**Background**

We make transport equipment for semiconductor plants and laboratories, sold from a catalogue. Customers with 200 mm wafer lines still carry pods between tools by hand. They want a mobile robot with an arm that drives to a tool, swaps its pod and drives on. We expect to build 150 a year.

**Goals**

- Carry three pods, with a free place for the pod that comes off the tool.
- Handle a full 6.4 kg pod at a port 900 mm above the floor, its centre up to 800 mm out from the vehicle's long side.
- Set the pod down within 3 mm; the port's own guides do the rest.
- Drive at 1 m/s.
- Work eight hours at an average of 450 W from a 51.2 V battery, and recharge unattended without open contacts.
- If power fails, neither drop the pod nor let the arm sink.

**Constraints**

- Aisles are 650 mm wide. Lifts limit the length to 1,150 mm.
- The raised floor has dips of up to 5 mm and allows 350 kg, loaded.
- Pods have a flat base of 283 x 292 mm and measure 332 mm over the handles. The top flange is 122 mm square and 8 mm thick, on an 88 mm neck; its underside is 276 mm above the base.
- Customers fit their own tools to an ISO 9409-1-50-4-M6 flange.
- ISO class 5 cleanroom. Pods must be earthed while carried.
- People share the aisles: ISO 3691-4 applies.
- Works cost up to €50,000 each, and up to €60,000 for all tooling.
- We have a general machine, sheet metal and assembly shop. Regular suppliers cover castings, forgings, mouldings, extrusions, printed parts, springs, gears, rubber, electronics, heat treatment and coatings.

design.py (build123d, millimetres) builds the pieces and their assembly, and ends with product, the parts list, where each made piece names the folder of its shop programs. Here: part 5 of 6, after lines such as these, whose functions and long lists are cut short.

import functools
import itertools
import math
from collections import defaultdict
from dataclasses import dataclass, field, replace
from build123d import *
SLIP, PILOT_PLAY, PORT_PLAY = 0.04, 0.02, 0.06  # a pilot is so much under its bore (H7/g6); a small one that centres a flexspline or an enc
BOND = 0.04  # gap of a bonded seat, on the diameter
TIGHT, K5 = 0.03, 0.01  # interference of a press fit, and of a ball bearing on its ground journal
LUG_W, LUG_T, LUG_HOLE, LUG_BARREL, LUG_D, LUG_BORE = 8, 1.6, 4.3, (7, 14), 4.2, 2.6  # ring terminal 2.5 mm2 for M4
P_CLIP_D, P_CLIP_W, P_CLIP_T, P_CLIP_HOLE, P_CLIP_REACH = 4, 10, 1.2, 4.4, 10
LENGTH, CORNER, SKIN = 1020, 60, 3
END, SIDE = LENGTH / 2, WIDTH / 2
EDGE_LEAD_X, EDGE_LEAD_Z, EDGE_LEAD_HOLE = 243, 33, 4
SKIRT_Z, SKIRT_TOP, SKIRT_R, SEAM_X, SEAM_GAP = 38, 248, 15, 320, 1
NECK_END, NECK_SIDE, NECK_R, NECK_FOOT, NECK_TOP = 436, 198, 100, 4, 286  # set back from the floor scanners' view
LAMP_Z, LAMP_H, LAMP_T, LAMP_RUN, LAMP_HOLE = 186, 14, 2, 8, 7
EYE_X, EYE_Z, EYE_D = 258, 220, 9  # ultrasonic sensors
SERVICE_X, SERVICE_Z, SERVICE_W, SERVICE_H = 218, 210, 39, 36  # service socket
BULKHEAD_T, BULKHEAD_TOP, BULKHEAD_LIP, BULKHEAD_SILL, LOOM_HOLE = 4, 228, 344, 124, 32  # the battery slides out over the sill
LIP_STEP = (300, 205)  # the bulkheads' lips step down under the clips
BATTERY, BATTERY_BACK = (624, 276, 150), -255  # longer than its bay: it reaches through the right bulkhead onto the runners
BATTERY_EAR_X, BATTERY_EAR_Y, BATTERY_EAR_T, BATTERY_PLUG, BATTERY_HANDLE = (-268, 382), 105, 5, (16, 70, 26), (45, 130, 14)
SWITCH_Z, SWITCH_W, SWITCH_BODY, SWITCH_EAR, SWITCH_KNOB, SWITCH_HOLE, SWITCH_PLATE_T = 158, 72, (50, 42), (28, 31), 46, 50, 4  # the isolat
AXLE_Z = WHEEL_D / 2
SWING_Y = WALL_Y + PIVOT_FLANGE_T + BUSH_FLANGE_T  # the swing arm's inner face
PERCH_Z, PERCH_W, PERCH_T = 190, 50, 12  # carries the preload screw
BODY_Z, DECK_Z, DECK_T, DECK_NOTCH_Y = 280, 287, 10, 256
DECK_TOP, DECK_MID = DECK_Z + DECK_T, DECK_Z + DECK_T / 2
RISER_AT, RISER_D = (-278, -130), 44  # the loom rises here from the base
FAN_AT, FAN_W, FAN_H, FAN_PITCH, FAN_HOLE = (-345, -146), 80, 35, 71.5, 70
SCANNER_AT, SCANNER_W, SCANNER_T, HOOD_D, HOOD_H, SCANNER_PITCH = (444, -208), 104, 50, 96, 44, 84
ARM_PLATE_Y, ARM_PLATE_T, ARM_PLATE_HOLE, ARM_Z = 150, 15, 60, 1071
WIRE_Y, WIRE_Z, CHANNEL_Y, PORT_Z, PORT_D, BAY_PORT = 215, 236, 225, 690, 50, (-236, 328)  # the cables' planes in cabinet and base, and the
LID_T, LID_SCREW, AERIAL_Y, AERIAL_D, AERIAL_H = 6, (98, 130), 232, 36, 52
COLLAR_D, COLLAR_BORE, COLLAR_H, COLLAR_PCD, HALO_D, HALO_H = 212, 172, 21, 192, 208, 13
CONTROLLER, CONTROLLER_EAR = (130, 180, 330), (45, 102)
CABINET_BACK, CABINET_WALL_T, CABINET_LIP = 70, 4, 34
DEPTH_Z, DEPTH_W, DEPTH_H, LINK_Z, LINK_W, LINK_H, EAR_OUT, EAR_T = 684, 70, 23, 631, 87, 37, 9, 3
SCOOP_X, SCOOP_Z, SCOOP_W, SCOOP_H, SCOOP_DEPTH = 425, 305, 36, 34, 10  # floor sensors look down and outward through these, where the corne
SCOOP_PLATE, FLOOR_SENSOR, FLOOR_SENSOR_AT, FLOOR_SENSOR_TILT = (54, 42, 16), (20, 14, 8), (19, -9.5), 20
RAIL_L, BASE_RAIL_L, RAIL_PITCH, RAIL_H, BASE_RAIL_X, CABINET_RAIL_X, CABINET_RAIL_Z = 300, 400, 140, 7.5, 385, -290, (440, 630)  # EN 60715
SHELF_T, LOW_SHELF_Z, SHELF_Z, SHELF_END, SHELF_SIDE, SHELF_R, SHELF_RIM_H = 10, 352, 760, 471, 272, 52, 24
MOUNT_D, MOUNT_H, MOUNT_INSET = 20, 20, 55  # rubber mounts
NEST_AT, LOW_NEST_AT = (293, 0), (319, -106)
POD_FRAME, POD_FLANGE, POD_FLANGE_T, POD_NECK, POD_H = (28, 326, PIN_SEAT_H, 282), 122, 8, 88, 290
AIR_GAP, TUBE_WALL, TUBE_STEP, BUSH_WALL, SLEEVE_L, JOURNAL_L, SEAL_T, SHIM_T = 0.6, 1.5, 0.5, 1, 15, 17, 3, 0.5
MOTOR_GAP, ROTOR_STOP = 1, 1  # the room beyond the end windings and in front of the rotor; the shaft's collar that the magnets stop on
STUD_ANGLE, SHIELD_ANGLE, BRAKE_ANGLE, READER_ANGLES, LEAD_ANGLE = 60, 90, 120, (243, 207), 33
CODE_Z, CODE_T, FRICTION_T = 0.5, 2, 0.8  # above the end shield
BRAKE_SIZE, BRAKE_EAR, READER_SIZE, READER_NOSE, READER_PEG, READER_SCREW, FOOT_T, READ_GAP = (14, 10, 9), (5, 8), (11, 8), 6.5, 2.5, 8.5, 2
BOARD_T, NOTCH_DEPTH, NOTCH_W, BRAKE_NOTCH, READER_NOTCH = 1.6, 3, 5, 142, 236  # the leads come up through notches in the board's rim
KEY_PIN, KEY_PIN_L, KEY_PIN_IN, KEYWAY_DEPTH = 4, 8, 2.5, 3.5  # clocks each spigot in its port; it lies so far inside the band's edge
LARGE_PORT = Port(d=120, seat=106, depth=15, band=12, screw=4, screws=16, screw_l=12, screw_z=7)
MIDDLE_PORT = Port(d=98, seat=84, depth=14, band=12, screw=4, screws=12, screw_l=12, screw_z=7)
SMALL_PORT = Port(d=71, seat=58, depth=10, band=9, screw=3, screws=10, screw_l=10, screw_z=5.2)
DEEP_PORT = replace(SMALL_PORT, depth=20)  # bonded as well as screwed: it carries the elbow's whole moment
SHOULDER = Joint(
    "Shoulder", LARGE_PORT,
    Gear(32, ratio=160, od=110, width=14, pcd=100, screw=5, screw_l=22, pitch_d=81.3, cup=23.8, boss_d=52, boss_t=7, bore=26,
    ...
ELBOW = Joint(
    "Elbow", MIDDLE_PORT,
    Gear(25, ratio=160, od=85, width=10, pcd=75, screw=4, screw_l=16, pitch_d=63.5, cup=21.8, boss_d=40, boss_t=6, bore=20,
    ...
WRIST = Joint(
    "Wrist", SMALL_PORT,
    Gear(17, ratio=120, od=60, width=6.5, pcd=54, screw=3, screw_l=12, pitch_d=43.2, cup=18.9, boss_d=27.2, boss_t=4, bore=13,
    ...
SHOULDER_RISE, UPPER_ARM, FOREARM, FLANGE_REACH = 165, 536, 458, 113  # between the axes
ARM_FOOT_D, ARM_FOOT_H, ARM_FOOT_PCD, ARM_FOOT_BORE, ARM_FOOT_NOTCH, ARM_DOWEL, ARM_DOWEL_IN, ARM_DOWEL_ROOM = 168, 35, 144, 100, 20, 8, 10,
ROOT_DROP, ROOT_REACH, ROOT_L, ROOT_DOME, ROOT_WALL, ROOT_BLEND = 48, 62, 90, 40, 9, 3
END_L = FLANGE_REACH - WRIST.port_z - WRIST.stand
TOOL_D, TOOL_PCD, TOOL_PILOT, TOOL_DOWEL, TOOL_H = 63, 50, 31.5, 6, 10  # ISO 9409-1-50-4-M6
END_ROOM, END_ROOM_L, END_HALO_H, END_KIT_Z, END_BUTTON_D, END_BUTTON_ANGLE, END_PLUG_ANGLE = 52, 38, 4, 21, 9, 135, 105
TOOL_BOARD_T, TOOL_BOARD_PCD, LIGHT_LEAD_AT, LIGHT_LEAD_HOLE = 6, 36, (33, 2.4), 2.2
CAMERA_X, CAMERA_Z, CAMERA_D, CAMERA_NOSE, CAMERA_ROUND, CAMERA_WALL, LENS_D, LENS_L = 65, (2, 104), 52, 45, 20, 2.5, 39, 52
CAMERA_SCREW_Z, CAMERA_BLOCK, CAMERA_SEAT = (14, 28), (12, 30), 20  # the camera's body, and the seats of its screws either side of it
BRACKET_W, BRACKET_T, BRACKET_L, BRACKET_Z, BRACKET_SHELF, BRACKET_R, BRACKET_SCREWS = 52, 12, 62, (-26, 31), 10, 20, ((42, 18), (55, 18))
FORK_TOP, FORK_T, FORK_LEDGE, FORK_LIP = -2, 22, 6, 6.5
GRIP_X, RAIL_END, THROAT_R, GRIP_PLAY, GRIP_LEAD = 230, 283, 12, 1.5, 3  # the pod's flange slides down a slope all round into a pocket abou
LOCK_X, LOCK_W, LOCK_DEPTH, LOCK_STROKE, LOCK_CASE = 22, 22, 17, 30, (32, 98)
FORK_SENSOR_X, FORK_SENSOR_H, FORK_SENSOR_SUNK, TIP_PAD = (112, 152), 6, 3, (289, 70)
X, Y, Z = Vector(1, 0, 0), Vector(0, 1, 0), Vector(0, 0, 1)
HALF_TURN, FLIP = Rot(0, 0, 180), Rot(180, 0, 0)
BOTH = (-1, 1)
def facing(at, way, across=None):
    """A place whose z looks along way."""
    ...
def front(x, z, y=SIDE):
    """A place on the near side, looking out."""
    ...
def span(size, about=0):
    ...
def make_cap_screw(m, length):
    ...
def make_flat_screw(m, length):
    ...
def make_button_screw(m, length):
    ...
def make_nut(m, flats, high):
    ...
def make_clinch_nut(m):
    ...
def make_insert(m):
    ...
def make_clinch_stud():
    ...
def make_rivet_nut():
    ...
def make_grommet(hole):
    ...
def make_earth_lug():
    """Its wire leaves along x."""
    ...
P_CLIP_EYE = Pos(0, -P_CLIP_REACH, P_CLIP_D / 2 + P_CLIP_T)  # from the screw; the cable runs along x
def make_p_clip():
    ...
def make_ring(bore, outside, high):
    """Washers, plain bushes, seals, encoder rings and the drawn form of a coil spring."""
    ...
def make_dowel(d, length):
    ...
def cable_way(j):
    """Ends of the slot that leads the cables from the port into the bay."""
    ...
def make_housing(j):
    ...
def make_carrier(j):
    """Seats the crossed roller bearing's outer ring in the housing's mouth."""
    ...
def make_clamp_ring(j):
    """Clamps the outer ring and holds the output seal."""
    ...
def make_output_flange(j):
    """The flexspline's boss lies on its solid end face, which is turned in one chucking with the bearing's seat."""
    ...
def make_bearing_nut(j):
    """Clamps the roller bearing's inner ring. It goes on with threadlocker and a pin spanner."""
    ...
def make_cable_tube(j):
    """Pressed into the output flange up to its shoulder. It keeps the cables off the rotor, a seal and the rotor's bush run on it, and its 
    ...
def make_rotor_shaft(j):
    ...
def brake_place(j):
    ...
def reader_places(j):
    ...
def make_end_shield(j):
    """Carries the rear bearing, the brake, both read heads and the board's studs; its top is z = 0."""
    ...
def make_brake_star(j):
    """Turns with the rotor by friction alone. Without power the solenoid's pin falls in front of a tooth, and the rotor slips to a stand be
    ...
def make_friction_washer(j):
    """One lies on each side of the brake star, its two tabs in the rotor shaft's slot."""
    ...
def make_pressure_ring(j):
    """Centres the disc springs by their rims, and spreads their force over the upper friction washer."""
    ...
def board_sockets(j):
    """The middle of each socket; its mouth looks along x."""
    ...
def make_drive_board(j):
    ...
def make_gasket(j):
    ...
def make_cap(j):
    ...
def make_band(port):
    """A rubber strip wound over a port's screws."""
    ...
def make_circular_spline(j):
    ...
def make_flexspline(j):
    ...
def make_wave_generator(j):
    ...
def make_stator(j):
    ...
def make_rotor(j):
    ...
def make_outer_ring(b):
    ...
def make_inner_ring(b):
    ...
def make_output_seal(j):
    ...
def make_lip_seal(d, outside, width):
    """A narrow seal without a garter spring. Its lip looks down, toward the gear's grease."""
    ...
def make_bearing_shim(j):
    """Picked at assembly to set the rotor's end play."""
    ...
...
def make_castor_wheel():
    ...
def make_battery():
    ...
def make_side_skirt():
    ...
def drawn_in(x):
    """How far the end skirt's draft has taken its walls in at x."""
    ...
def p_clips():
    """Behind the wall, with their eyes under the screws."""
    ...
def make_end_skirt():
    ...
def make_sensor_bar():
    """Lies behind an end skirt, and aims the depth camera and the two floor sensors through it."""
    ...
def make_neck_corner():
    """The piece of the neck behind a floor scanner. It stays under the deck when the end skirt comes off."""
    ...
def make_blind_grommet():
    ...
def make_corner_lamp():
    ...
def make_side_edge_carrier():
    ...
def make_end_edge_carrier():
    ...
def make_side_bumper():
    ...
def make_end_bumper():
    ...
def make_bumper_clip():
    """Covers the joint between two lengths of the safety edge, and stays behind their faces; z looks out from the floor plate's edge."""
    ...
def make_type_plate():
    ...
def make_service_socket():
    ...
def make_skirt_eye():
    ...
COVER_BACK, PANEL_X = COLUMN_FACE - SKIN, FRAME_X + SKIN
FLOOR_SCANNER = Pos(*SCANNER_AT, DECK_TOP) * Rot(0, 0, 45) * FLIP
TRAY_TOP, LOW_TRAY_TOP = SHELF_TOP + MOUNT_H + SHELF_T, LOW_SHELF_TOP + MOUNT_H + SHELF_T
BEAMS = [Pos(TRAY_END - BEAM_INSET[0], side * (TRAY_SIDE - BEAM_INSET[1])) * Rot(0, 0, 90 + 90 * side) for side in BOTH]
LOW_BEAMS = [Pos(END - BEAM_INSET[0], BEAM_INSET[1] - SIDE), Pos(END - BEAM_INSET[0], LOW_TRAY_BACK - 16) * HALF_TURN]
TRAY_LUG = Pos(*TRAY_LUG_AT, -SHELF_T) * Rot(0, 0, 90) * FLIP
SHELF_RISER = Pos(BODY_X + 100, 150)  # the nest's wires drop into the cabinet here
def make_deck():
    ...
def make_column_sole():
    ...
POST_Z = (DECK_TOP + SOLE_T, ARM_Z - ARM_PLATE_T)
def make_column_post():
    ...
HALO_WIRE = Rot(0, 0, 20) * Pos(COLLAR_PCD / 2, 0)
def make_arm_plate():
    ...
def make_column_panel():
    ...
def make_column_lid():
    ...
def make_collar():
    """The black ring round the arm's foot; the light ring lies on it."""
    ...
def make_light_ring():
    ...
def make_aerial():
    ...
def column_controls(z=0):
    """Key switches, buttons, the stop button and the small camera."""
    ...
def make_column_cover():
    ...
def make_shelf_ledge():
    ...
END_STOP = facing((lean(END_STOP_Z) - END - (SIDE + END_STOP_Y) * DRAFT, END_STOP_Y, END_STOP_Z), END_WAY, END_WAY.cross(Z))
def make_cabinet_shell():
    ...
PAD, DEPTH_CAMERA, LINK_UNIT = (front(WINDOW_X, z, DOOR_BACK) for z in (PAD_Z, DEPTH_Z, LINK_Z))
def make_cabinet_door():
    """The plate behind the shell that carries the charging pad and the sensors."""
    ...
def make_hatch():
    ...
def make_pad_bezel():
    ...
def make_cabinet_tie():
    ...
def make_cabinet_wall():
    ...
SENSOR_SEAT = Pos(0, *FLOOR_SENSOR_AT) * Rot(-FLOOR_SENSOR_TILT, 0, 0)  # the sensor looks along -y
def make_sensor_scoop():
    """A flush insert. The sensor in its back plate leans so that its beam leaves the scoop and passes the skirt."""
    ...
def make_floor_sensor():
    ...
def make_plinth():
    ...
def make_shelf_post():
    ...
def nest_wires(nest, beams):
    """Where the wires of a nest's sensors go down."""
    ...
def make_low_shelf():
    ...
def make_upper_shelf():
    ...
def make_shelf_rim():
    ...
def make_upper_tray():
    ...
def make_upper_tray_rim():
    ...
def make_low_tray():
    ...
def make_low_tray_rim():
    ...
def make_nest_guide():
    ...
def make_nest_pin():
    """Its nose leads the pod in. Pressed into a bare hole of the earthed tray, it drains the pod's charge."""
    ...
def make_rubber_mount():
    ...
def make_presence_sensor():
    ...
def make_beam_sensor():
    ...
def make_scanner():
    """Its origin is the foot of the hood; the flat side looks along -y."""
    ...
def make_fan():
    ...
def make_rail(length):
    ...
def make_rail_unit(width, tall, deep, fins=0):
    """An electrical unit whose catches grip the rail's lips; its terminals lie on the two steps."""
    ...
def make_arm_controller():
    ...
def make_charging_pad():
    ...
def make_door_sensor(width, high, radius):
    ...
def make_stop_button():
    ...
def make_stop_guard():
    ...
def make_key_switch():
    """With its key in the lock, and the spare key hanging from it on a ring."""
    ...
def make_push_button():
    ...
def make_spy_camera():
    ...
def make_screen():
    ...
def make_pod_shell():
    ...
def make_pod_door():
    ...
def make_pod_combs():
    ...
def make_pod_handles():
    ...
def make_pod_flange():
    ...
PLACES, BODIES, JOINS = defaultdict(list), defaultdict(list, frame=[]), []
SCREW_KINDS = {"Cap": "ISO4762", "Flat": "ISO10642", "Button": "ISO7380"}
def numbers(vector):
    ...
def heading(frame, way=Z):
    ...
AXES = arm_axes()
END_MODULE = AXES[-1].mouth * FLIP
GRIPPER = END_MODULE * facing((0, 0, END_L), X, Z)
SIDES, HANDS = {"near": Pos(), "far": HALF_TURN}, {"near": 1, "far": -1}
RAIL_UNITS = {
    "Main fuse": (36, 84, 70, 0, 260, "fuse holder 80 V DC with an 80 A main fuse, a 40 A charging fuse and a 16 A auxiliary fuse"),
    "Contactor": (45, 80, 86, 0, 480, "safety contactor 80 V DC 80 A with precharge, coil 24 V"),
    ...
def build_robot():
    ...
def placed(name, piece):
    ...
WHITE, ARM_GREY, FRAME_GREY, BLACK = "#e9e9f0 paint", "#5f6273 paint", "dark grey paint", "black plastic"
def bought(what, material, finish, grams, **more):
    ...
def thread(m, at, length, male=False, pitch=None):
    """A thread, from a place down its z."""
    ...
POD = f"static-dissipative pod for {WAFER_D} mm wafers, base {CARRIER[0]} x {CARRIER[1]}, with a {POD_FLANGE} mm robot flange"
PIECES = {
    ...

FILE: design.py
    "Side bumper": bought("safety edge switch 16 x 7", "rubber EPDM", "black rubber", 90), "End bumper": bought("safety edge switch 16 x 7, bent", "rubber EPDM", "black rubber", 125),
    "Charging pad": bought("inductive charging receiver 58 V 1500 W", "plastic", "#a9abc2 plastic", 3400),
    "Depth camera": bought("depth camera, USB 3, 5 V 2 W", "aluminium", "grey paint", 75),
    "Optical link": bought("optical handshake sensor SEMI E84, 24 V 2 W", "plastic", BLACK, 110),
    "Floor sensor": bought("floor distance sensor, time of flight to 1 m, 24 V 0.5 W", "plastic", BLACK, 6),
    "Stop button": bought("emergency stop button 22 mm, 2 break contacts, 24 V", "plastic", "red plastic", 60, threads=[thread(22, Pos(), 16, True, 1)]),
    "Key switch": bought("key switch 22 mm, 24 V", "steel", "chrome", 70, threads=[thread(22, Pos(), 16, True, 1)]),
    **{name: bought("push button switch 22 mm, 24 V", "steel", finish, 35, threads=[thread(22, Pos(), 16, True, 1)])
       for name, finish in (("Push button", BLACK), ("White push button", "white plastic"))},
    "Stop guard": bought("guard ring for a 22 mm emergency stop", "plastic", "#f0a020 plastic", 18),
    "Panel nut": bought("ring nut M22 x 1", "brass", "nickel", 9, threads=[thread(22, Pos(0, 0, 5), 5, False, 1)]),
    "Side camera": bought("wide-angle camera, USB, 5 V 1 W", "plastic", BLACK, 15), "Screen": bought("display module 24 V 2 W", "plastic", BLACK, 90),
    "Aerial": bought("Wi-Fi antenna, M12 stud", "plastic", "white plastic", 45, threads=[thread(12, Pos(), LID_T, True, 1)]),
    "Rubber mount": bought("rubber mount 20 x 20, M6 stud and M6 hole", "rubber NR", "black rubber", 18, threads=[thread(6, Pos(), SHELF_T, True), thread(6, Pos(0, 0, MOUNT_H), 8)]),
    "Presence sensor": bought("proximity sensor 24 V 0.3 W", "plastic", BLACK, 5), "Beam sensor": bought("through-beam sensor 24 V 0.4 W", "plastic", BLACK, 12),
    "Pod shell": bought(POD, "PC", "clear", 1900, prop=True), "Pod door": bought(POD, "PC", "clear", 1100, prop=True), "Pod combs": bought(POD, "PC", "white plastic", 550, prop=True),
    "Pod handles": bought(POD, "PC", "white plastic", 280, prop=True), "Pod flange": bought(POD, "PC", BLACK, 220, prop=True),
}


PIECES["Spring perch"]["threads"] = [thread(12, Pos(0, 0, PERCH_T), PERCH_T)]


def screw_pieces():
    """All go in with threadlocker. Those inside the joints are class 12.9, the others 10.9."""
    return {name: {"bought": f"{SCREW_KINDS[name.split()[0]]} {name.split()[-1]}"} for name in PLACES if " screw M" in name}


# ================================================================ wiring
BEND, LOOM_PITCH, HEADROOM = 3.6, 4.2, 2.7  # bend radius in diameters; spacing in an opening; a lead's height over a drive board, in diameters
TRUNK_D, HEAVY_CORE_D, CORE_D, LEAD_D = 9, 3.8, 1.8, 1.2  # a 25 mm2 core; the arm's 4 mm2 cores; its 1 mm2 cores, fieldbus and video; brake and encoder leads
EARTH_D = 3.4  # 2.5 mm2, green and yellow
LANE_GAP = 0.3  # between the cores in a joint's cable way
# Each cable is drawn on its own; the lacing into looms, and the ties that relieve them at the rails and grommets, are left out


def cable(d, *corners, finish="black rubber"):
    """A cable through corners, which are rounded. A body's name among them holds for the corners after it."""
    body, points = "frame", []
    for corner in corners:
        if isinstance(corner, str):
            body = corner
        else:
            points.append((body, corner))
    legs = [b - a for (_, a), (_, b) in zip(points, points[1:])]
    ways = [leg.normalized() for leg in legs]
    wanted = [0, *(max(1, BEND * d * math.tan(math.radians(a.get_angle(b)) / 2)) for a, b in zip(ways, ways[1:])), 0]
    shares = [min(1, 0.98 * leg.length / (a + b)) if a + b else 1 for leg, a, b in zip(legs, wanted, wanted[1:])]  # two bends share a short leg
    through = [(*points[0], ways[0])]
    for k, (body, at) in enumerate(points[1:-1]):
        before, after, back = ways[k], ways[k + 1], wanted[k + 1] * min(shares[k:k + 2])
        through += [(body, at - before * back, before), (body, at + after * back, after)] if back > 0.5 else [(body, at, after)]
    through.append((*points[-1], ways[-1]))
    return {"d": d, "finish": finish, "through": [[body, numbers(at), numbers(way)] for body, at, way in through]}


def spots(frame, *corners):
    return [(frame * Pos(*corner)).position for corner in corners]


def back(corners):
    return corners[::-1]


@dataclass
class Strand:
    """One of the four loose high-flex cores that run through the arm. In a tube they wind round each other as the joint turns, so that none is twisted on itself."""
    lane: int
    d: float
    finish: str
    kind: str = ""  # which pair of sockets it uses

    def socket(self, a, name):
        """A power core has a pole of its own, and leaves the port's plug straight."""
        at = board_sockets(a.size)[f"{name} {self.kind}".strip()] * Pos(0, 0 if self.kind else (2 * self.lane - 1) * self.d)
        plug = [(a.size.board_d / 4, 0, HEADROOM * self.d)] * (name == "port" and not self.kind)
        return [(a.housing_body, corner) for corner in spots(a.housing * at * Pos(0, 0, a.size.board_z + BOARD_T), *plug, (0, 0, self.d + 1))]

    def tube(self, a):
        """From the output's flange, up the cable tube and over the board."""
        j = a.size
        x, y = ((2 * k - 1) * j.tube / 8 for k in divmod(self.lane, 2))
        return [(a.output_body, *spots(a.output, (x, y, j.floor_z))), (a.housing_body, *spots(a.housing, (x, y, j.board_z + BOARD_T + HEADROOM * self.d))), *self.socket(a, "tube")]

    def port(self, a):
        """From the side port, along the cable way and up through the notch in the board's rim."""
        j = a.size
        lanes = [d + LANE_GAP for d in [CORE_D if j is WRIST else HEAVY_CORE_D] * 2 + [CORE_D] * 2]
        y, z = sum(lanes[:self.lane]) + (lanes[self.lane] - sum(lanes)) / 2, cable_way(j)[0] + j.way / 2
        way = spots(a.housing, (j.port_x + 8, y, z), (j.rise_x, y, z), (j.rise_x, y, j.board_z + BOARD_T + HEADROOM * self.d))
        return [*((a.housing_body, corner) for corner in way), *self.socket(a, "port")]

    def links(self):
        """The seven lengths from the arm's foot to the end module, where a loop takes up the flange's turns."""
        base, shoulder, elbow, *wrist = AXES
        shift = self.lane - 1.5
        loop = [("flange", corner) for corner in spots(END_MODULE, *((x, y, z + shift) for x, y, z in END_LOOP))]
        return [self.tube(base), back(self.port(base))[:-1] + self.tube(shoulder), back(self.port(shoulder)) + self.port(elbow),
                back(self.tube(elbow)) + [("forearm", *spots(elbow.mouth, (0, shift * CORE_D, -ROOT_DROP)))] + self.port(wrist[0]),
                *(back(self.tube(a)) + self.port(b)[1:] for a, b in zip(wrist, wrist[1:])), back(self.tube(wrist[-1])) + loop]

    def cable(self, *corners):
        return cable(self.d, *itertools.chain(*corners), finish=self.finish)


END_LOOP = ((0, 0, 16), (0, 16, 16), (-17, 16, 17), (-17, -15, 18), (8, -15, 19))


def arm_cables(to_computer):
    """48 V, the fieldbus and the video run from board to board, so that a board lifts out once it is unplugged. Each length is threaded by the end that goes into a terminal, or has a small plug."""
    board_z, (light_x, light_y), camera_x = END_ROOM_L - TOOL_BOARD_T, LIGHT_LEAD_AT, CAMERA_X - CAMERA_BLOCK[0] / 2
    cables = []
    for lane, finish, kind in ((0, "black rubber", ""), (1, "red rubber", ""), (2, "green rubber", "bus"), (3, "blue rubber", "video")):
        inner, outer = Strand(lane, CORE_D if kind else HEAVY_CORE_D, finish, kind), Strand(lane, CORE_D, finish, kind)
        first, *middle = inner.links()[:3]
        *further, last = outer.links()[3:]
        if kind == "video":
            start, end = [*to_computer, Vector(0, 0, PORT_Z)], spots(END_MODULE, (14, 0, END_KIT_Z), (camera_x, 0, END_KIT_Z))
        else:
            start, end = [Vector(first[0][1].X, first[0][1].Y, POST_Z[0] + CONTROLLER[2])], spots(END_MODULE, (*END_LOOP[-1][:2], board_z))
        cables += [inner.cable(start, *first), *(inner.cable(*link) for link in middle), *(outer.cable(*link) for link in further), outer.cable(*last, end)]

    for a in AXES:
        j, top, sockets = a.size, a.housing * Pos(0, 0, a.size.shield_top), board_sockets(a.size)
        leads = [(j.core_d, Rot(0, 0, LEAD_ANGLE) * Pos(j.lead_r, k * j.core_d, -j.shield_t - MOTOR_GAP), LEAD_ANGLE, k * j.core_d, sockets["motor"] * Pos(0, -k * j.core_d)) for k in (-1, 0, 1)]
        leads.append((LEAD_D, brake_place(j) * Pos(10, BRAKE_SIZE[1] / 2, 6), BRAKE_NOTCH, 0, sockets["brake"]))
        leads += [(LEAD_D, at * Pos(READER_SIZE[0] - 4.5, 3 * k, FOOT_T), READER_NOTCH, -k, sockets[name]) for at, k, name in zip(reader_places(j), BOTH, ("motor encoder", "output encoder"))]
        for d, start, notch, y, socket in leads:
            rise = spots(top * Rot(0, 0, notch), *((j.board_d / 2 - 1, y, z) for z in (j.stud - 5, j.stud + BOARD_T + HEADROOM * d)))
            cables.append(cable(d, a.housing_body, (top * start).position, *rise, *spots(top * socket, (0, 0, j.stud + BOARD_T + d + 1.5))))

    for at in end_fittings(SMALL_PORT.d):
        lead = END_MODULE * at
        cables.append(cable(LEAD_D, "flange", *spots(lead, (0, 0, -10), (0, 0, -17)), *spots(Pos(heading(END_MODULE, Z * (board_z - END_KIT_Z))) * lead, (0, 0, -17))))
    cables.append(cable(2.5, "flange", *spots(END_MODULE, (14, -2.3, board_z), (14, -2.3, END_KIT_Z), (camera_x, -2.3, END_KIT_Z))))
    for y in span(1, light_y):  # the flange light's two wires
        cables.append(cable(0.9, "flange", *spots(END_MODULE, (20, y, board_z), (20, y, END_KIT_Z), (light_x, y, END_KIT_Z), (light_x, y, END_L - TOOL_H))))
    socket = spots(END_MODULE * end_fittings(SMALL_PORT.d)[1], (0, 0, 6), (0, 0, 15))
    side = math.copysign(BRACKET_W / 2 + 10, (GRIPPER.inverse() * Pos(socket[0])).position.Y)
    under, groove = FORK_UNDER - 4, SENSOR_Z - 1.2
    for corners in (((LOCK_CASE[0] + 6, 7, under - 1), (LOCK_CASE[0] + 6, 7, LOCK_FLOOR + 6), (LOCK_CASE[0] + 14, 5.5, LOCK_FLOOR + 8)),
                    ((BRACKET_L - 6, 0, under), (BRACKET_L + 20, 0, groove), (FORK_SENSOR_X[0] + 2, 0, groove))):
        cables.append(cable(2, "flange", *socket, *spots(GRIPPER, (0, side * 1.2, -18), (30, side * 0.8, under), *corners)))
    return cables


class Opening:
    """A hole that cables pass side by side, from the side that its z looks to."""

    def __init__(self, at, reach=30):
        self.at, self.reach, self.count = at, reach, itertools.count()

    def __call__(self, before=None, after=None):
        k = next(self.count)
        return spots(self.at * Rot(0, 0, 137.5 * k), *((LOOM_PITCH * math.sqrt(k), 0, z) for z in (before or self.reach, -(after or self.reach))))


class Unit:
    """The terminals of a unit on a rail: a lead goes straight out from its upper or lower step to the cables' plane."""

    def __init__(self, name, copy=0):
        self.at, (self.width, self.tall, self.deep, *_), self.count = PLACES[name][copy], RAIL_UNITS[name], defaultdict(itertools.count)
        self.out = WIRE_Z - BRIDGE_TOP if self.at.position.Z < DECK_Z else WIRE_Y - CABINET_BACK - CABINET_WALL_T

    def __call__(self, end=1, x=None):
        if x is None:
            k = next(self.count[end])
            x = (-1) ** k * ((k + 1) // 2 * 7 % (self.width / 2 - 4))
        return spots(self.at, *((x, end * (self.tall / 2 - 7), z) for z in (RAIL_H + 0.6 * self.deep, self.out)))


class Corner:
    """One cabinet, the nests over and behind it, and one column cover."""

    def __init__(self, k):
        self.turn = turn = list(SIDES.values())[k]
        self.safety, self.shelf, self.radio, self.low_volts = Unit("Safety controller", k), Unit("Shelf module", k), Unit("Radio", k), Unit("Terminal block", k + 1)
        self.riser = Opening(turn * Pos(*RISER_AT, DECK_Z))
        self.port = Opening(turn * facing((-PANEL_X, -WIRE_Y, PORT_Z), -X))
        self.bay = Opening(turn * front(*BAY_PORT, CABINET_BACK))
        self.drop = Opening(turn * HALF_TURN * Pos(0, 0, SHELF_Z) * SHELF_RISER)

    def at(self, *corners):
        return spots(self.turn, *corners)

    def plane(self, corner):
        """The point of the cables' plane in front of a corner."""
        return Vector(corner.X, self.at((0, -WIRE_Y, 0))[0].Y, corner.Z)

    def down(self):
        """From the near cabinet's plane into the base."""
        way = self.riser(52, DECK_Z - WIRE_Z + 4)
        return [self.plane(way[0]), *way]

    def lead(self, at, depth):
        """From the back of a panel fitting to the cables' plane."""
        start = spots(self.turn * at, (0, 0, -depth))[0]
        return [start, self.plane(start)]


def across(near, far):
    """From the near cabinet through the column into the far one."""
    return [*near.port(30, 110), *back(far.port(30, 110))]


def power_cables(near, far, drives, computer):
    fuse, first, second, block, charger = Unit("Main fuse"), Unit("Contactor"), Unit("Contactor", 1), Unit("Terminal block"), Unit("Charge controller")
    converter, chopper, lid = Unit("Converter"), Unit("Brake chopper"), POST_Z[0] + CONTROLLER[2]

    def controller(x):
        return [near.port(45, 60)[0], *near.at((x, -WIRE_Y, PORT_Z + 10), (x, -50, PORT_Z + 10), (x, -50, lid))]

    def switch(y):
        return spots(Pos(SWITCH.position.X - EAR_T - TRUNK_D + 1, y), (0, 0, SWITCH_Z + SWITCH_BODY[0] / 2), (0, 0, WIRE_Z))

    def pad(corner):
        return corner.lead(PAD * Pos(0, -60), 37 - 2 * SKIN)

    cables = []
    for pole, colour in zip(BOTH, ("red rubber", "black rubber")):
        plug, x = Vector(BATTERY_BACK - BATTERY_PLUG[0], 26 * pole, WIRE_Z), 9 * pole
        trunk = [([plug], back(switch(26 * pole))), (switch(10 * pole), back(fuse(-1, x))), *((a(1, x), back(b(-1, x))) for a, b in ((fuse, first), (first, second), (second, block)))]
        cables += [cable(TRUNK_D, *start, *end, finish=colour) for start, end in trunk]
    heavy = [(9, block(), back(near.down()), controller(-30)), *((7, block(), back(drive(-1))) for drive in drives), (7, fuse(), back(near.down()), back(converter(-1))),
             (8, charger(-1), near.down(), back(fuse(-1))), (7, chopper(), controller(-45)), (8, pad(near), back(charger(-1))), (8, pad(far), back(across(near, far)), back(charger()))]
    cables += [cable(d, *itertools.chain(*runs), finish="orange rubber") for d, *runs in heavy]
    light = [
        (6, converter(-1), back(near.low_volts())), (6, near.low_volts(), across(near, far), back(far.low_volts())), (5, far.low_volts(), back(computer(-1))),
        (5, computer(), back(far.radio(-1))), (5, near.radio(-1), across(near, far), back(far.radio(-1))), (4, near.safety(), across(near, far), back(far.safety())),
        (5, near.radio(-1), controller(-10)), (4, near.safety(), controller(10)), (3, near.safety(-1), near.down(), back(first())), (3, near.safety(-1), near.down(), back(second())),
        (3.5, near.lead(column_controls()["keys"][0], 40), back(near.port(22, 45)), back(converter())),
        (4, near.lead(DEPTH_CAMERA, 25), across(near, far), back(computer())), (4, far.lead(DEPTH_CAMERA, 25), back(computer())),
        *((3.5, c.lead(*column_controls()["spy"], 28), back(far.port(22, 45)), back(computer())) for c in (near, far)),
        (3, spots(HALO_WIRE, (0, 0, ARM_Z + COLLAR_H + LID_T), (0, 0, POST_Z[1] - 60)), far.at((-40, -WIRE_Y / 3, PORT_Z + 200)), back(far.port(30, 90)), back(far.shelf()))]
    return cables + [cable(d, *itertools.chain(*runs), finish="grey rubber") for d, *runs in light]


def base_cables(near, far, drives, computer):
    """Leads from the right end run along the sides, clear of the battery's way."""
    def channel(corners):
        last = corners[-1]
        up = Vector(last.X, last.Y, WIRE_Z)
        return [*corners, *[up] * (last.Z < WIRE_Z), *[Vector(-SEAM_X, math.copysign(CHANNEL_Y, last.Y), WIRE_Z)] * (last.X > -SEAM_X)]

    module, lamp_x, inside, to_riser = Unit("Base module"), END - CORNER - LAMP_RUN / 2, INNER_END - 27, [Vector(-SEAM_X, RISER_AT[1], WIRE_Z)]
    runs = [(4, unit(-1), near.down(), back(module())) for unit in (near.low_volts, near.safety)]
    runs += [(d, unit(-1), near.down(), back(drive())) for drive in drives for d, unit in ((4, near.radio), (3, near.safety))]
    for turn in SIDES.values():
        leads = [((EDGE_LEAD_X, -SIDE, EDGE_LEAD_Z), (EDGE_LEAD_X, -CHANNEL_Y, EDGE_LEAD_Z)), ((END, 0, EDGE_LEAD_Z), (inside, 0, EDGE_LEAD_Z), (inside, -CHANNEL_Y, EDGE_LEAD_Z))]
        for side in BOTH:
            leads += [((lamp_x, side * (SIDE - drawn_in(lamp_x)), LAMP_Z), (lamp_x, side * CHANNEL_Y, LAMP_Z)), ((EYE_X, side * (SIDE - 18), EYE_Z), (EYE_X, side * CHANNEL_Y, EYE_Z))]
        runs += [(2.5, channel(spots(turn, *corners)), back(module(-1))) for corners in leads]
        socket = spots(turn, (SERVICE_X, 26 - SIDE, SERVICE_Z), (SERVICE_X, -CHANNEL_Y, SERVICE_Z))
        runs.append((5, channel([*socket, Vector(socket[1].X - 48, socket[1].Y, WIRE_Z)]), to_riser, back(near.down()), back(near.radio(-1))))
        for at, side in zip(DROP_SENSORS, BOTH):
            lead = spots(turn * at, (0, FLOOR_SENSOR[1], 0), (0, 2 * FLOOR_SENSOR[1], 0)) + spots(turn, (NECK_END, side * CHANNEL_Y, WIRE_Z))
            runs.append((2, channel(lead), back(module(-1))))
        first, second = (turn * at * P_CLIP_EYE for at in p_clips())
        lead = [*spots(turn * END_CAMERA, *((-DEPTH_W / 2 - out, 0, -17) for out in (0, 30))), *spots(first, (-30, 0, 0)), *spots(second, (22, 0, 0)),
                *spots(turn, (LIP_STEP[0] + 10, -CHANNEL_Y, WIRE_Z))]
        runs.append((P_CLIP_D, channel(lead) if lead[-1].X > 0 else lead, to_riser, back(near.down()), across(near, far), back(computer())))
    cables = [cable(d, *itertools.chain(*parts), finish="grey rubber") for d, *parts in runs]
    for (side, hand), drive in zip(HANDS.items(), drives):
        for d, z, lane, colour in zip((7, 5), SERVO_PLUG_Z, (12, 4), ("orange rubber", "green rubber")):
            plug_y, y, rise = -hand * (SWING_Y + z), -hand * lane, -BULKHEAD_X - LOOM_HOLE
            cables.append(cable(d, f"{side} swing arm", Vector(-SERVO_W / 2 - 12, plug_y, AXLE_Z), Vector(-90, plug_y, AXLE_Z), "frame",
                                *spots(Pos(), (-220, y, AXLE_Z), (rise, y, AXLE_Z), (rise, y, WIRE_Z)), *back(drive()), finish=colour))
    return cables


def corner_cables(c):
    """What each half of the body has once."""
    other, controls = c.turn * HALF_TURN, column_controls()
    runs = [(4, c.low_volts(-1), back(c.safety())), (4, c.low_volts(-1), back(c.shelf())), (4, c.low_volts(), back(c.radio(-1))), (4, c.radio(-1), back(c.safety())),
            (4, c.radio(-1), back(c.shelf())), (2.5, c.at((FAN_AT[0], FAN_AT[1] - FAN_W / 2, DECK_TOP + 20), (FAN_AT[0], -WIRE_Y, DECK_TOP + 20)), back(c.low_volts(-1))),
            (4, c.lead(LINK_UNIT, 25), back(c.shelf()))]
    stop = spots(c.turn * END_STOP, (0, 0, -40), (0, 0, -62))
    runs.append((4, stop, [c.plane(stop[1]) - 20 * Z], back(c.safety())))
    for key, depth, unit in (("keys", 40, c.safety), ("buttons", 32, c.shelf), ("stop", 40, c.safety), ("screen", 24, c.radio)):
        runs += [(3.5, c.lead(at, depth), back(c.port(22, 45)), back(unit(1 if unit is not c.radio else -1))) for at in controls[key]]
    runs += [(5, c.at((0, -WIRE_Y, DECK_TOP + SCANNER_W), (0, -WIRE_Y, PORT_Z - 150)), back(c.port(30, 50)), back(c.safety())),
             (3, c.at((0, -AERIAL_Y, ARM_Z), (0, -AERIAL_Y, ARM_Z - 25), (-55, -WIRE_Y + 15, ARM_Z - 80)), back(c.port(20, 45)), back(c.radio(-1)))]

    def from_bay(unit):
        way = back(c.bay(WIRE_Y - CABINET_BACK, 60))
        return [*way, *back(unit(-1))]

    sensor = SENSOR_SEAT * Pos(0, FLOOR_SENSOR[1] - 3, -FLOOR_SENSOR[2] / 2)
    runs += [(5, spots(other * FLOOR_SCANNER, (0, -SCANNER_W / 2, -SCANNER_T / 2), (0, -SCANNER_W, -SCANNER_T / 2)), from_bay(c.safety)),
             (2, spots(other * front(SCOOP_X, SCOOP_Z) * sensor, (-8, 0, 0), (-14, 0, -4), (-70, 0, -22)), from_bay(c.shelf)),
             (2, c.lead(front(-SCOOP_X, SCOOP_Z) * sensor, 0), back(c.shelf(-1)))]
    for top, nest, beams in ((TRAY_TOP, NEST_AT, BEAMS), (LOW_TRAY_TOP, LOW_NEST_AT, LOW_BEAMS)):
        for hole, (reach, z) in zip(nest_wires(nest, beams), ((12, 2.5), (13, 6), (13, 6))):
            start = spots(other * Pos(hole.position), (reach, 0, top + z), (0, 0, top + z), (0, 0, top - SHELF_T - MOUNT_H / 2))
            if top == TRAY_TOP:
                way = c.drop(SHELF_T + MOUNT_H / 2, 40)
                runs.append((2, start, spots(other * Pos(*nest), (120, z, top - SHELF_T - MOUNT_H / 2)), way, [c.plane(way[1])], back(c.shelf())))
            else:
                runs.append((2, start, spots(other * Pos(*nest), (reach, z, top - SHELF_T - MOUNT_H / 2), (reach, z, BAY_PORT[1])), from_bay(c.shelf)))
    return [cable(d, *itertools.chain(*parts), finish="grey rubber") for d, *parts in runs]


def earth_leads(near, far):
    """The trays stand on rubber, so each has a slack lead to the earth bar in its cabinet. The bars are bonded to the chassis, which the tyres drain."""
    def crimp(lug):
        return spots(lug, *((LUG_BARREL[1] + out, 0, LUG_D / 2) for out in (0, 7 * EARTH_D)))

    runs, bond = [(far.low_volts(), back(across(near, far)), back(near.low_volts()))], crimp(HALF_TURN * CHASSIS_LUG)
    runs.append((near.low_volts(-1), near.down(), [Vector(bond[1].X - 8, bond[1].Y, WIRE_Z - 4)], back(bond)))
    for c in (near, far):
        upper, low = (c.turn * HALF_TURN * Pos(*nest, top) * TRAY_LUG for nest, top in ((NEST_AT, TRAY_TOP), (LOW_NEST_AT, LOW_TRAY_TOP)))
        way, lead = c.drop(SHELF_T + MOUNT_H / 2, 40), crimp(low)
        runs.append((crimp(upper), spots(upper, (80, 20, MOUNT_H / 2)), way, [c.plane(way[1])], back(c.low_volts())))
        runs.append((lead, [Vector(lead[1].X, lead[1].Y, BAY_PORT[1])], back(c.bay(WIRE_Y - CABINET_BACK, 40)), back(c.low_volts(-1))))
    return [cable(EARTH_D, *itertools.chain(*parts), finish="#b5c928 rubber") for parts in runs]


def wiring():
    near, far, drives, computer = Corner(0), Corner(1), [Unit("Wheel drive", k) for k in (1, 0)], Unit("Computer")
    video = [*computer(), *far.port(30, 110)]
    return power_cables(near, far, drives, computer) + base_cables(near, far, drives, computer) + corner_cables(near) + corner_cables(far) + earth_leads(near, far) + arm_cables(video)


LIFT, LIFT_STEPS, APPROACH, APPROACH_STEPS, DUCK, SWING = 120, 6, 150, 5, 9.5, -105


def reach(out, up):
    """The axes' values that hold the fork level at the upper right pod, so far outside and above its grip."""
    drop = WRIST.port_z + WRIST.stand + WRIST.port_x
    offset = drop + SHOULDER.port_x + SHOULDER.stand + SHOULDER.port_z - ELBOW.port_z - ELBOW.stand - ROOT_DROP
    x = NEST_AT[0] + GRIP_X + FLANGE_REACH + out
    r, z = math.sqrt(x * x - offset * offset), TRAY_TOP + POD_H - POD_FLANGE_T - FORK_UNDER - FORK_LEDGE - 0.2 + up + drop - ARM_Z - SHOULDER_RISE
    bend = math.acos((r * r + z * z - UPPER_ARM ** 2 - FOREARM ** 2) / (2 * UPPER_ARM * FOREARM))
    tilt = math.atan2(FOREARM * math.sin(bend), UPPER_ARM + FOREARM * math.cos(bend)) - math.atan2(r, z)
    turn, tilt, bend = map(math.degrees, (math.atan2(offset, r), tilt, bend))
    return {a.name: round(angle - a.angle, 3) for a, angle in zip(AXES, (turn, tilt, -bend, 180 - bend + tilt, -90 - turn, 0))}


def show():
    def line(seconds, moves):
        return [{"move": move, "seconds": round(seconds / len(moves), 3), "steady": True} for move in moves]

    lifts = [LIFT * (k + 1) / LIFT_STEPS for k in range(LIFT_STEPS)]
    return [{"move": {"roll": 400}, "seconds": 1}, {"move": {"base": SWING, "shoulder": -35, "elbow": 35, "wrist 1": 20}, "seconds": 1.3},
            {"move": reach(APPROACH, 2 * LIFT), "seconds": 1.5}, {"move": reach(APPROACH, -DUCK), "seconds": 0.6},
            *line(0.6, [reach(APPROACH * k / APPROACH_STEPS, -DUCK) for k in reversed(range(APPROACH_STEPS))]), {"move": reach(0, 0), "seconds": 0.2},
            {"move": {"lock": LOCK_STROKE}, "seconds": 1.2}, *line(0.9, [{**reach(0, up), "pod": up} for up in lifts])]


if __name__ == "__main__":
    order = build_robot()
    assembly = Compound(children=[
        *placed("Floor plate", make_floor_plate()),  # Floor plate
        *placed("Chassis wall", make_chassis_wall()),  # Chassis wall
        *placed("Far chassis wall", make_far_chassis_wall()),  # Far chassis wall
        *placed("Battery tray", make_battery_tray()),  # Battery tray
        *placed("Bulkhead", make_bulkhead()),  # Bulkhead
        *placed("Bridge leg", make_bridge_leg()),  # Bridge leg
        *placed("Castor bridge", make_castor_bridge()),  # Castor bridge
        *placed("Spring perch", make_spring_perch()),  # Spring perch
        *placed("Switch plate", make_switch_plate()),  # Switch plate
        *placed("Middle grommet", make_grommet(RISER_D)),  # Middle grommet
        *placed("Castor plate", make_castor_plate()),  # Castor plate
        *placed("Castor fork", make_castor_fork()),  # Castor fork
        *placed("Castor wheel", make_castor_wheel()),  # Castor wheel
        *placed("Pivot pin", make_pivot_pin()),  # Pivot pin
        *placed("Swing arm", make_swing_arm()),  # Swing arm
        *placed("Pivot bush", make_pivot_bush()),  # Pivot bush
        *placed("Wheel servo", make_servo_case()),  # Wheel servo
        *placed("Wheel servo output", make_servo_output()),  # Wheel servo output
        *placed("Spring seat", make_spring_seat()),  # Spring seat
        *placed("Wheel spring", make_wheel_spring()),  # Wheel spring
        *placed("Spring cap", make_spring_cap()),  # Spring cap
        *placed("Pivot washer", make_ring(8.4, 24, 2)),  # Pivot washer
        *placed("Lock nut", make_nut(12, 18, 6)),  # Lock nut
        *placed("Wheel hub", make_wheel_hub()),  # Wheel hub
        *placed("Tyre", make_tyre()),  # Tyre
        *placed("Battery runner", make_battery_runner()),  # Battery runner
        *placed("Battery", make_battery()),  # Battery
        *placed("Rail", make_rail(RAIL_L)),  # Rail
        *placed("Base rail", make_rail(BASE_RAIL_L)),  # Base rail
        *placed("Main switch", make_main_switch()),  # Main switch
        *placed("Main fuse", make_rail_unit(*RAIL_UNITS["Main fuse"][:4])),  # Main fuse
        *placed("Contactor", make_rail_unit(*RAIL_UNITS["Contactor"][:4])),  # Contactor
        *placed("Base module", make_rail_unit(*RAIL_UNITS["Base module"][:4])),  # Base module

        *placed("Wheel drive", make_rail_unit(*RAIL_UNITS["Wheel drive"][:4])),  # Wheel drive
        *placed("Charge controller", make_rail_unit(*RAIL_UNITS["Charge controller"][:4])),  # Charge controller
        *placed("Terminal block", make_rail_unit(*RAIL_UNITS["Terminal block"][:4])),  # Terminal block
        *placed("Skirt bracket", make_skirt_bracket()),  # Skirt bracket
        *placed("Side skirt", make_side_skirt()),  # Side skirt
        *placed("Skirt eye", make_skirt_eye()),  # Skirt eye
        *placed("Service socket", make_service_socket()),  # Service socket
        *placed("Type plate", make_type_plate()),  # Type plate
        *placed("End skirt", make_end_skirt()),  # End skirt
        *placed("Corner lamp", make_corner_lamp()),  # Corner lamp
        *placed("Blind grommet", make_blind_grommet()),  # Blind grommet
        *placed("Sensor bar", make_sensor_bar()),  # Sensor bar
        *placed("Lead clip", make_p_clip()),  # Lead clip
        *placed("Earth lug", make_earth_lug()),  # Earth lug
        *placed("Neck corner", make_neck_corner()),  # Neck corner
        *placed("Side edge carrier", make_side_edge_carrier()),  # Side edge carrier
        *placed("End edge carrier", make_end_edge_carrier()),  # End edge carrier
        *placed("Side bumper", make_side_bumper()),  # Side bumper
        *placed("End bumper", make_end_bumper()),  # End bumper
        *placed("Bumper clip", make_bumper_clip()),  # Bumper clip
        *placed("Deck", make_deck()),  # Deck
        *placed("Scanner", make_scanner()),  # Scanner
        *placed("Fan", make_fan()),  # Fan
        *placed("Shelf post", make_shelf_post()),  # Shelf post
        *placed("Column sole", make_column_sole()),  # Column sole
        *placed("Column post", make_column_post()),  # Column post
        *placed("Arm plate", make_arm_plate()),  # Arm plate
        *placed("Rivet nut", make_rivet_nut()),  # Rivet nut
        *placed("Arm controller", make_arm_controller()),  # Arm controller
        *placed("Column panel", make_column_panel()),  # Column panel
        *placed("Clinch nut M4", make_clinch_nut(4)),  # Clinch nut M4
        *placed("Clinch nut M6", make_clinch_nut(6)),  # Clinch nut M6
        *placed("Large grommet", make_grommet(PORT_D)),  # Large grommet
        *placed("Shelf ledge", make_shelf_ledge()),  # Shelf ledge
        *placed("Cabinet wall", make_cabinet_wall()),  # Cabinet wall
        *placed("Small grommet", make_grommet(LOOM_HOLE)),  # Small grommet
        *placed("Cabinet tie", make_cabinet_tie()),  # Cabinet tie
        *placed("Safety controller", make_rail_unit(*RAIL_UNITS["Safety controller"][:4])),  # Safety controller
        *placed("Shelf module", make_rail_unit(*RAIL_UNITS["Shelf module"][:4])),  # Shelf module
        *placed("Computer", make_rail_unit(*RAIL_UNITS["Computer"][:4])),  # Computer
        *placed("Radio", make_rail_unit(*RAIL_UNITS["Radio"][:4])),  # Radio
        *placed("Cabinet door", make_cabinet_door()),  # Cabinet door
        *placed("Clinch stud", make_clinch_stud()),  # Clinch stud
        *placed("Charging pad", make_charging_pad()),  # Charging pad
        *placed("Depth camera", make_door_sensor(DEPTH_W, DEPTH_H, DEPTH_H / 2 - 0.3)),  # Depth camera
        *placed("Optical link", make_door_sensor(LINK_W, LINK_H, 3)),  # Optical link
        *placed("Nut M4", make_nut(4, 7, 3.2)),  # Nut M4
        *placed("Hatch", make_hatch()),  # Hatch
        *placed("Pad bezel", make_pad_bezel()),  # Pad bezel
        *placed("Cabinet shell", make_cabinet_shell()),  # Cabinet shell
        *placed("Sensor scoop", make_sensor_scoop()),  # Sensor scoop
        *placed("Insert", make_insert(3)),  # Insert
        *placed("Insert M4", make_insert(4)),  # Insert M4
        *placed("Floor sensor", make_floor_sensor()),  # Floor sensor
        *placed("Stop guard", make_stop_guard()),  # Stop guard
        *placed("Stop button", make_stop_button()),  # Stop button
        *placed("Panel nut", make_ring(22, 29, 5)),  # Panel nut
        *placed("Converter", make_rail_unit(*RAIL_UNITS["Converter"][:4])),  # Converter
        *placed("Brake chopper", make_rail_unit(*RAIL_UNITS["Brake chopper"][:4])),  # Brake chopper
        *placed("Low shelf", make_low_shelf()),  # Low shelf
        *placed("Plinth", make_plinth()),  # Plinth
        *placed("Rubber mount", make_rubber_mount()),  # Rubber mount
        *placed("Low tray", make_low_tray()),  # Low tray
        *placed("Nest pin", make_nest_pin()),  # Nest pin
        *placed("Nest guide", make_nest_guide()),  # Nest guide
        *placed("Presence sensor", make_presence_sensor()),  # Presence sensor
        *placed("Beam sensor", make_beam_sensor()),  # Beam sensor
        *placed("Low tray rim", make_low_tray_rim()),  # Low tray rim
        *placed("Upper shelf", make_upper_shelf()),  # Upper shelf
        *placed("Shelf rim", make_shelf_rim()),  # Shelf rim
        *placed("Upper tray", make_upper_tray()),  # Upper tray
        *placed("Upper tray rim", make_upper_tray_rim()),  # Upper tray rim
        *placed("Column lid", make_column_lid()),  # Column lid
        *placed("Aerial", make_aerial()),  # Aerial
        *placed("Collar", make_collar()),  # Collar
        *placed("Light ring", make_light_ring()),  # Light ring
        *placed("Column cover", make_column_cover()),  # Column cover
        *placed("Key switch", make_key_switch()),  # Key switch
        *placed("Push button", make_push_button()),  # Push button
        *placed("White push button", make_push_button()),  # White push button
        *placed("Side camera", make_spy_camera()),  # Side camera
        *placed("Screen", make_screen()),  # Screen
        *placed("Arm dowel", make_dowel(ARM_DOWEL, 20)),  # Arm dowel
        *placed("Arm foot", make_arm_foot()),  # Arm foot
        *placed("Key pin", make_dowel(KEY_PIN, KEY_PIN_L)),  # Key pin
        *placed("Shoulder housing", make_housing(SHOULDER)),  # Shoulder housing
        *placed("Shoulder rotor shaft", make_rotor_shaft(SHOULDER)),  # Shoulder rotor shaft
        *placed("Shoulder rotor", make_rotor(SHOULDER)),  # Shoulder rotor
        *placed("Shoulder ball bearing inner", make_inner_ring(SHOULDER.balls)),  # Shoulder ball bearing inner
        *placed("Shoulder ball bearing outer", make_outer_ring(SHOULDER.balls)),  # Shoulder ball bearing outer
        *placed("Shoulder rotor seal", make_lip_seal(SHOULDER.balls.d, *SHOULDER.rotor_seal)),  # Shoulder rotor seal
        *placed("Shoulder stator", make_stator(SHOULDER)),  # Shoulder stator
        *placed("Shoulder bearing shim", make_bearing_shim(SHOULDER)),  # Shoulder bearing shim
        *placed("Shoulder end shield", make_end_shield(SHOULDER)),  # Shoulder end shield
        *placed("Shoulder wave generator", make_wave_generator(SHOULDER)),  # Shoulder wave generator
        *placed("Shoulder tube seal", make_lip_seal(SHOULDER.tube, SHOULDER.tube_seal, SEAL_T)),  # Shoulder tube seal
        *placed("Shoulder circular spline", make_circular_spline(SHOULDER)),  # Shoulder circular spline
        *placed("Shoulder output flange", make_output_flange(SHOULDER)),  # Shoulder output flange
        *placed("Shoulder clamp ring", make_clamp_ring(SHOULDER)),  # Shoulder clamp ring
        *placed("Shoulder output seal", make_output_seal(SHOULDER)),  # Shoulder output seal
        *placed("Shoulder roller bearing inner", make_inner_ring(SHOULDER.rollers)),  # Shoulder roller bearing inner
        *placed("Shoulder roller bearing outer", make_outer_ring(SHOULDER.rollers)),  # Shoulder roller bearing outer
        *placed("Shoulder bearing nut", make_bearing_nut(SHOULDER)),  # Shoulder bearing nut
        *placed("Shoulder bearing carrier", make_carrier(SHOULDER)),  # Shoulder bearing carrier
        *placed("Shoulder flexspline", make_flexspline(SHOULDER)),  # Shoulder flexspline
        *placed("Shoulder cable tube", make_cable_tube(SHOULDER)),  # Shoulder cable tube
        *placed("Shoulder motor code ring", make_code_ring(SHOULDER.nose + TIGHT + BOND, SHOULDER.code_d)),  # Shoulder motor code ring
        *placed("Shoulder brake star", make_brake_star(SHOULDER)),  # Shoulder brake star
        *placed("Shoulder friction washer", make_friction_washer(SHOULDER)),  # Shoulder friction washer
        *placed("Shoulder pressure ring", make_pressure_ring(SHOULDER)),  # Shoulder pressure ring
        *placed("Shoulder disc spring", make_disc_spring(SHOULDER)),  # Shoulder disc spring
        *placed("Shoulder brake shim", make_brake_shim(SHOULDER)),  # Shoulder brake shim
        *placed("Shoulder circlip", make_circlip(SHOULDER)),  # Shoulder circlip
        *placed("Shoulder sleeve", make_sleeve(SHOULDER)),  # Shoulder sleeve
        *placed("Shoulder output code ring", make_code_ring(SHOULDER.tube_end + PILOT_PLAY, SHOULDER.output_code_d)),  # Shoulder output code ring
        *placed("Brake solenoid", make_brake_solenoid()),  # Brake solenoid
        *placed("Motor read head", make_read_head(CODE_Z)),  # Motor read head
        *placed("Shoulder output read head", make_read_head(SHOULDER.output_code_z, READER_NOSE)),  # Shoulder output read head
        *placed("Shoulder board stud", make_board_stud(SHOULDER)),  # Shoulder board stud
        *placed("Shoulder drive board", make_drive_board(SHOULDER)),  # Shoulder drive board
        *placed("Shoulder gasket", make_gasket(SHOULDER)),  # Shoulder gasket
        *placed("Shoulder cap", make_cap(SHOULDER)),  # Shoulder cap
        *placed("Large band", make_band(LARGE_PORT)),  # Large band
        *placed("Upper arm", make_upper_arm()),  # Upper arm
        *placed("Elbow housing", make_housing(ELBOW)),  # Elbow housing
        *placed("Elbow rotor shaft", make_rotor_shaft(ELBOW)),  # Elbow rotor shaft
        *placed("Elbow rotor", make_rotor(ELBOW)),  # Elbow rotor
        *placed("Elbow ball bearing inner", make_inner_ring(ELBOW.balls)),  # Elbow ball bearing inner
        *placed("Elbow ball bearing outer", make_outer_ring(ELBOW.balls)),  # Elbow ball bearing outer
        *placed("Elbow rotor seal", make_lip_seal(ELBOW.balls.d, *ELBOW.rotor_seal)),  # Elbow rotor seal
        *placed("Elbow stator", make_stator(ELBOW)),  # Elbow stator
        *placed("Elbow bearing shim", make_bearing_shim(ELBOW)),  # Elbow bearing shim
        *placed("Elbow end shield", make_end_shield(ELBOW)),  # Elbow end shield
        *placed("Elbow wave generator", make_wave_generator(ELBOW)),  # Elbow wave generator
        *placed("Elbow tube seal", make_lip_seal(ELBOW.tube, ELBOW.tube_seal, SEAL_T)),  # Elbow tube seal
        *placed("Elbow circular spline", make_circular_spline(ELBOW)),  # Elbow circular spline
        *placed("Elbow output flange", make_output_flange(ELBOW)),  # Elbow output flange
        *placed("Elbow clamp ring", make_clamp_ring(ELBOW)),  # Elbow clamp ring
        *placed("Elbow output seal", make_output_seal(ELBOW)),  # Elbow output seal
        *placed("Elbow roller bearing inner", make_inner_ring(ELBOW.rollers)),  # Elbow roller bearing inner
        *placed("Elbow roller bearing outer", make_outer_ring(ELBOW.rollers)),  # Elbow roller bearing outer
        *placed("Elbow bearing nut", make_bearing_nut(ELBOW)),  # Elbow bearing nut
        *placed("Elbow bearing carrier", make_carrier(ELBOW)),  # Elbow bearing carrier
        *placed("Elbow flexspline", make_flexspline(ELBOW)),  # Elbow flexspline
        *placed("Elbow cable tube", make_cable_tube(ELBOW)),  # Elbow cable tube
        *placed("Elbow motor code ring", make_code_ring(ELBOW.nose + TIGHT + BOND, ELBOW.code_d)),  # Elbow motor code ring
        *placed("Elbow brake star", make_brake_star(ELBOW)),  # Elbow brake star
        *placed("Elbow friction washer", make_friction_washer(ELBOW)),  # Elbow friction washer
        *placed("Elbow pressure ring", make_pressure_ring(ELBOW)),  # Elbow pressure ring
        *placed("Elbow disc spring", make_disc_spring(ELBOW)),  # Elbow disc spring
        *placed("Elbow brake shim", make_brake_shim(ELBOW)),  # Elbow brake shim
        *placed("Elbow circlip", make_circlip(ELBOW)),  # Elbow circlip
        *placed("Elbow sleeve", make_sleeve(ELBOW)),  # Elbow sleeve
        *placed("Elbow output code ring", make_code_ring(ELBOW.tube_end + PILOT_PLAY, ELBOW.output_code_d)),  # Elbow output code ring
        *placed("Elbow output read head", make_read_head(ELBOW.output_code_z, READER_NOSE)),  # Elbow output read head
        *placed("Elbow board stud", make_board_stud(ELBOW)),  # Elbow board stud
        *placed("Elbow drive board", make_drive_board(ELBOW)),  # Elbow drive board
        *placed("Elbow gasket", make_gasket(ELBOW)),  # Elbow gasket
        *placed("Elbow cap", make_cap(ELBOW)),  # Elbow cap
        *placed("Middle band", make_band(MIDDLE_PORT)),  # Middle band
        *placed("Forearm root", make_forearm_root()),  # Forearm root
        *placed("Forearm", make_forearm()),  # Forearm
        *placed("Forearm inner spigot", make_forearm_spigot(DEEP_PORT)),  # Forearm inner spigot
        *placed("Forearm outer spigot", make_forearm_spigot(SMALL_PORT)),  # Forearm outer spigot
        *placed("Small band", make_band(SMALL_PORT)),  # Small band
        *placed("Wrist housing", make_housing(WRIST)),  # Wrist housing
        *placed("Wrist rotor shaft", make_rotor_shaft(WRIST)),  # Wrist rotor shaft
        *placed("Wrist rotor", make_rotor(WRIST)),  # Wrist rotor
        *placed("Wrist ball bearing inner", make_inner_ring(WRIST.balls)),  # Wrist ball bearing inner
        *placed("Wrist ball bearing outer", make_outer_ring(WRIST.balls)),  # Wrist ball bearing outer
        *placed("Wrist rotor seal", make_lip_seal(WRIST.balls.d, *WRIST.rotor_seal)),  # Wrist rotor seal
        *placed("Wrist stator", make_stator(WRIST)),  # Wrist stator
        *placed("Wrist bearing shim", make_bearing_shim(WRIST)),  # Wrist bearing shim
        *placed("Wrist end shield", make_end_shield(WRIST)),  # Wrist end shield
        *placed("Wrist wave generator", make_wave_generator(WRIST)),  # Wrist wave generator
        *placed("Wrist tube seal", make_lip_seal(WRIST.tube, WRIST.tube_seal, SEAL_T)),  # Wrist tube seal
        *placed("Wrist circular spline", make_circular_spline(WRIST)),  # Wrist circular spline
        *placed("Wrist output flange", make_output_flange(WRIST)),  # Wrist output flange
        *placed("Wrist clamp ring", make_clamp_ring(WRIST)),  # Wrist clamp ring
        *placed("Wrist output seal", make_output_seal(WRIST)),  # Wrist output seal
        *placed("Wrist roller bearing inner", make_inner_ring(WRIST.rollers)),  # Wrist roller bearing inner
        *placed("Wrist roller bearing outer", make_outer_ring(WRIST.rollers)),  # Wrist roller bearing outer
        *placed("Wrist bearing nut", make_bearing_nut(WRIST)),  # Wrist bearing nut
        *placed("Wrist bearing carrier", make_carrier(WRIST)),  # Wrist bearing carrier
        *placed("Wrist flexspline", make_flexspline(WRIST)),  # Wrist flexspline
        *placed("Wrist cable tube", make_cable_tube(WRIST)),  # Wrist cable tube
        *placed("Wrist motor code ring", make_code_ring(WRIST.nose + TIGHT + BOND, WRIST.code_d)),  # Wrist motor code ring
        *placed("Wrist brake star", make_brake_star(WRIST)),  # Wrist brake star
        *placed("Wrist friction washer", make_friction_washer(WRIST)),  # Wrist friction washer
        *placed("Wrist pressure ring", make_pressure_ring(WRIST)),  # Wrist pressure ring
        *placed("Wrist disc spring", make_disc_spring(WRIST)),  # Wrist disc spring
        *placed("Wrist brake shim", make_brake_shim(WRIST)),  # Wrist brake shim
        *placed("Wrist circlip", make_circlip(WRIST)),  # Wrist circlip
        *placed("Wrist sleeve", make_sleeve(WRIST)),  # Wrist sleeve
        *placed("Wrist output code ring", make_code_ring(WRIST.tube_end + PILOT_PLAY, WRIST.output_code_d)),  # Wrist output code ring
        *placed("Wrist output read head", make_read_head(WRIST.output_code_z, READER_NOSE)),  # Wrist output read head
        *placed("Wrist board stud", make_board_stud(WRIST)),  # Wrist board stud
        *placed("Wrist drive board", make_drive_board(WRIST)),  # Wrist drive board
        *placed("Wrist gasket", make_gasket(WRIST)),  # Wrist gasket
        *placed("Wrist cap", make_cap(WRIST)),  # Wrist cap
        *placed("End module", make_end_module()),  # End module
        *placed("Tool board", make_tool_board()),  # Tool board
        *placed("Flange light", make_ring(TOOL_D + 0.2, SMALL_PORT.d, END_HALO_H)),  # Flange light
        *placed("Guiding button", make_end_fitting(12, 2)),  # Guiding button
        *placed("Tool socket", make_end_fitting(11, 6)),  # Tool socket
        *placed("Flange dowel", make_dowel(TOOL_DOWEL, 14)),  # Flange dowel
        *placed("Fork bracket", make_fork_bracket()),  # Fork bracket
        *placed("Fork", make_fork()),  # Fork
        *placed("Lock actuator", make_lock_case()),  # Lock actuator
        *placed("Lock rod", make_lock_rod()),  # Lock rod
        *placed("Lock tongue", make_lock_tongue()),  # Lock tongue
        *placed("Lock cover", make_lock_cover()),  # Lock cover
        *placed("Fork sensor", make_fork_sensor()),  # Fork sensor
        *placed("Tip pad", make_tip_pad()),  # Tip pad
        *placed("Camera housing", make_camera_housing()),  # Camera housing
        *placed("Wrist camera", make_wrist_camera()),  # Wrist camera
        *placed("Pod shell", make_pod_shell()),  # Pod shell
        *placed("Pod door", make_pod_door()),  # Pod door
        *placed("Pod combs", make_pod_combs()),  # Pod combs
        *placed("Pod handles", make_pod_handles()),  # Pod handles
        *placed("Pod flange", make_pod_flange()),  # Pod flange
        *placed("Button screw M2.5x6", make_button_screw(2.5, 6)),  # Button screw M2.5x6
        *placed("Button screw M2.5x8", make_button_screw(2.5, 8)),  # Button screw M2.5x8
        *placed("Button screw M2.5x10", make_button_screw(2.5, 10)),  # Button screw M2.5x10
        *placed("Button screw M3x6", make_button_screw(3, 6)),  # Button screw M3x6
        *placed("Button screw M3x8", make_button_screw(3, 8)),  # Button screw M3x8
        *placed("Button screw M3x12", make_button_screw(3, 12)),  # Button screw M3x12
        *placed("Button screw M4x5", make_button_screw(4, 5)),  # Button screw M4x5
        *placed("Button screw M4x8", make_button_screw(4, 8)),  # Button screw M4x8
        *placed("Button screw M4x12", make_button_screw(4, 12)),  # Button screw M4x12
        *placed("Button screw M6x16", make_button_screw(6, 16)),  # Button screw M6x16
        *placed("Cap screw M2x6", make_cap_screw(2, 6)),  # Cap screw M2x6
        *placed("Cap screw M3x8", make_cap_screw(3, 8)),  # Cap screw M3x8
        *placed("Cap screw M3x12", make_cap_screw(3, 12)),  # Cap screw M3x12
        *placed("Cap screw M4x12", make_cap_screw(4, 12)),  # Cap screw M4x12
        *placed("Cap screw M4x16", make_cap_screw(4, 16)),  # Cap screw M4x16
        *placed("Cap screw M4x25", make_cap_screw(4, 25)),  # Cap screw M4x25
        *placed("Cap screw M4x45", make_cap_screw(4, 45)),  # Cap screw M4x45
        *placed("Cap screw M5x10", make_cap_screw(5, 10)),  # Cap screw M5x10
        *placed("Cap screw M5x22", make_cap_screw(5, 22)),  # Cap screw M5x22
        *placed("Cap screw M5x30", make_cap_screw(5, 30)),  # Cap screw M5x30
        *placed("Cap screw M6x12", make_cap_screw(6, 12)),  # Cap screw M6x12
        *placed("Cap screw M6x16", make_cap_screw(6, 16)),  # Cap screw M6x16
        *placed("Cap screw M6x20", make_cap_screw(6, 20)),  # Cap screw M6x20
        *placed("Cap screw M8x12", make_cap_screw(8, 12)),  # Cap screw M8x12
        *placed("Cap screw M8x16", make_cap_screw(8, 16)),  # Cap screw M8x16
        *placed("Cap screw M8x20", make_cap_screw(8, 20)),  # Cap screw M8x20
        *placed("Cap screw M8x30", make_cap_screw(8, 30)),  # Cap screw M8x30
        *placed("Cap screw M10x50", make_cap_screw(10, 50)),  # Cap screw M10x50
        *placed("Cap screw M12x35", make_cap_screw(12, 35)),  # Cap screw M12x35
        *placed("Flat screw M2.5x10", make_flat_screw(2.5, 10)),  # Flat screw M2.5x10
        *placed("Flat screw M3x10", make_flat_screw(3, 10)),  # Flat screw M3x10
        *placed("Flat screw M3x12", make_flat_screw(3, 12)),  # Flat screw M3x12
        *placed("Flat screw M4x10", make_flat_screw(4, 10)),  # Flat screw M4x10
        *placed("Flat screw M4x12", make_flat_screw(4, 12)),  # Flat screw M4x12
        *placed("Flat screw M4x16", make_flat_screw(4, 16)),  # Flat screw M4x16
        *placed("Flat screw M5x16", make_flat_screw(5, 16)),  # Flat screw M5x16
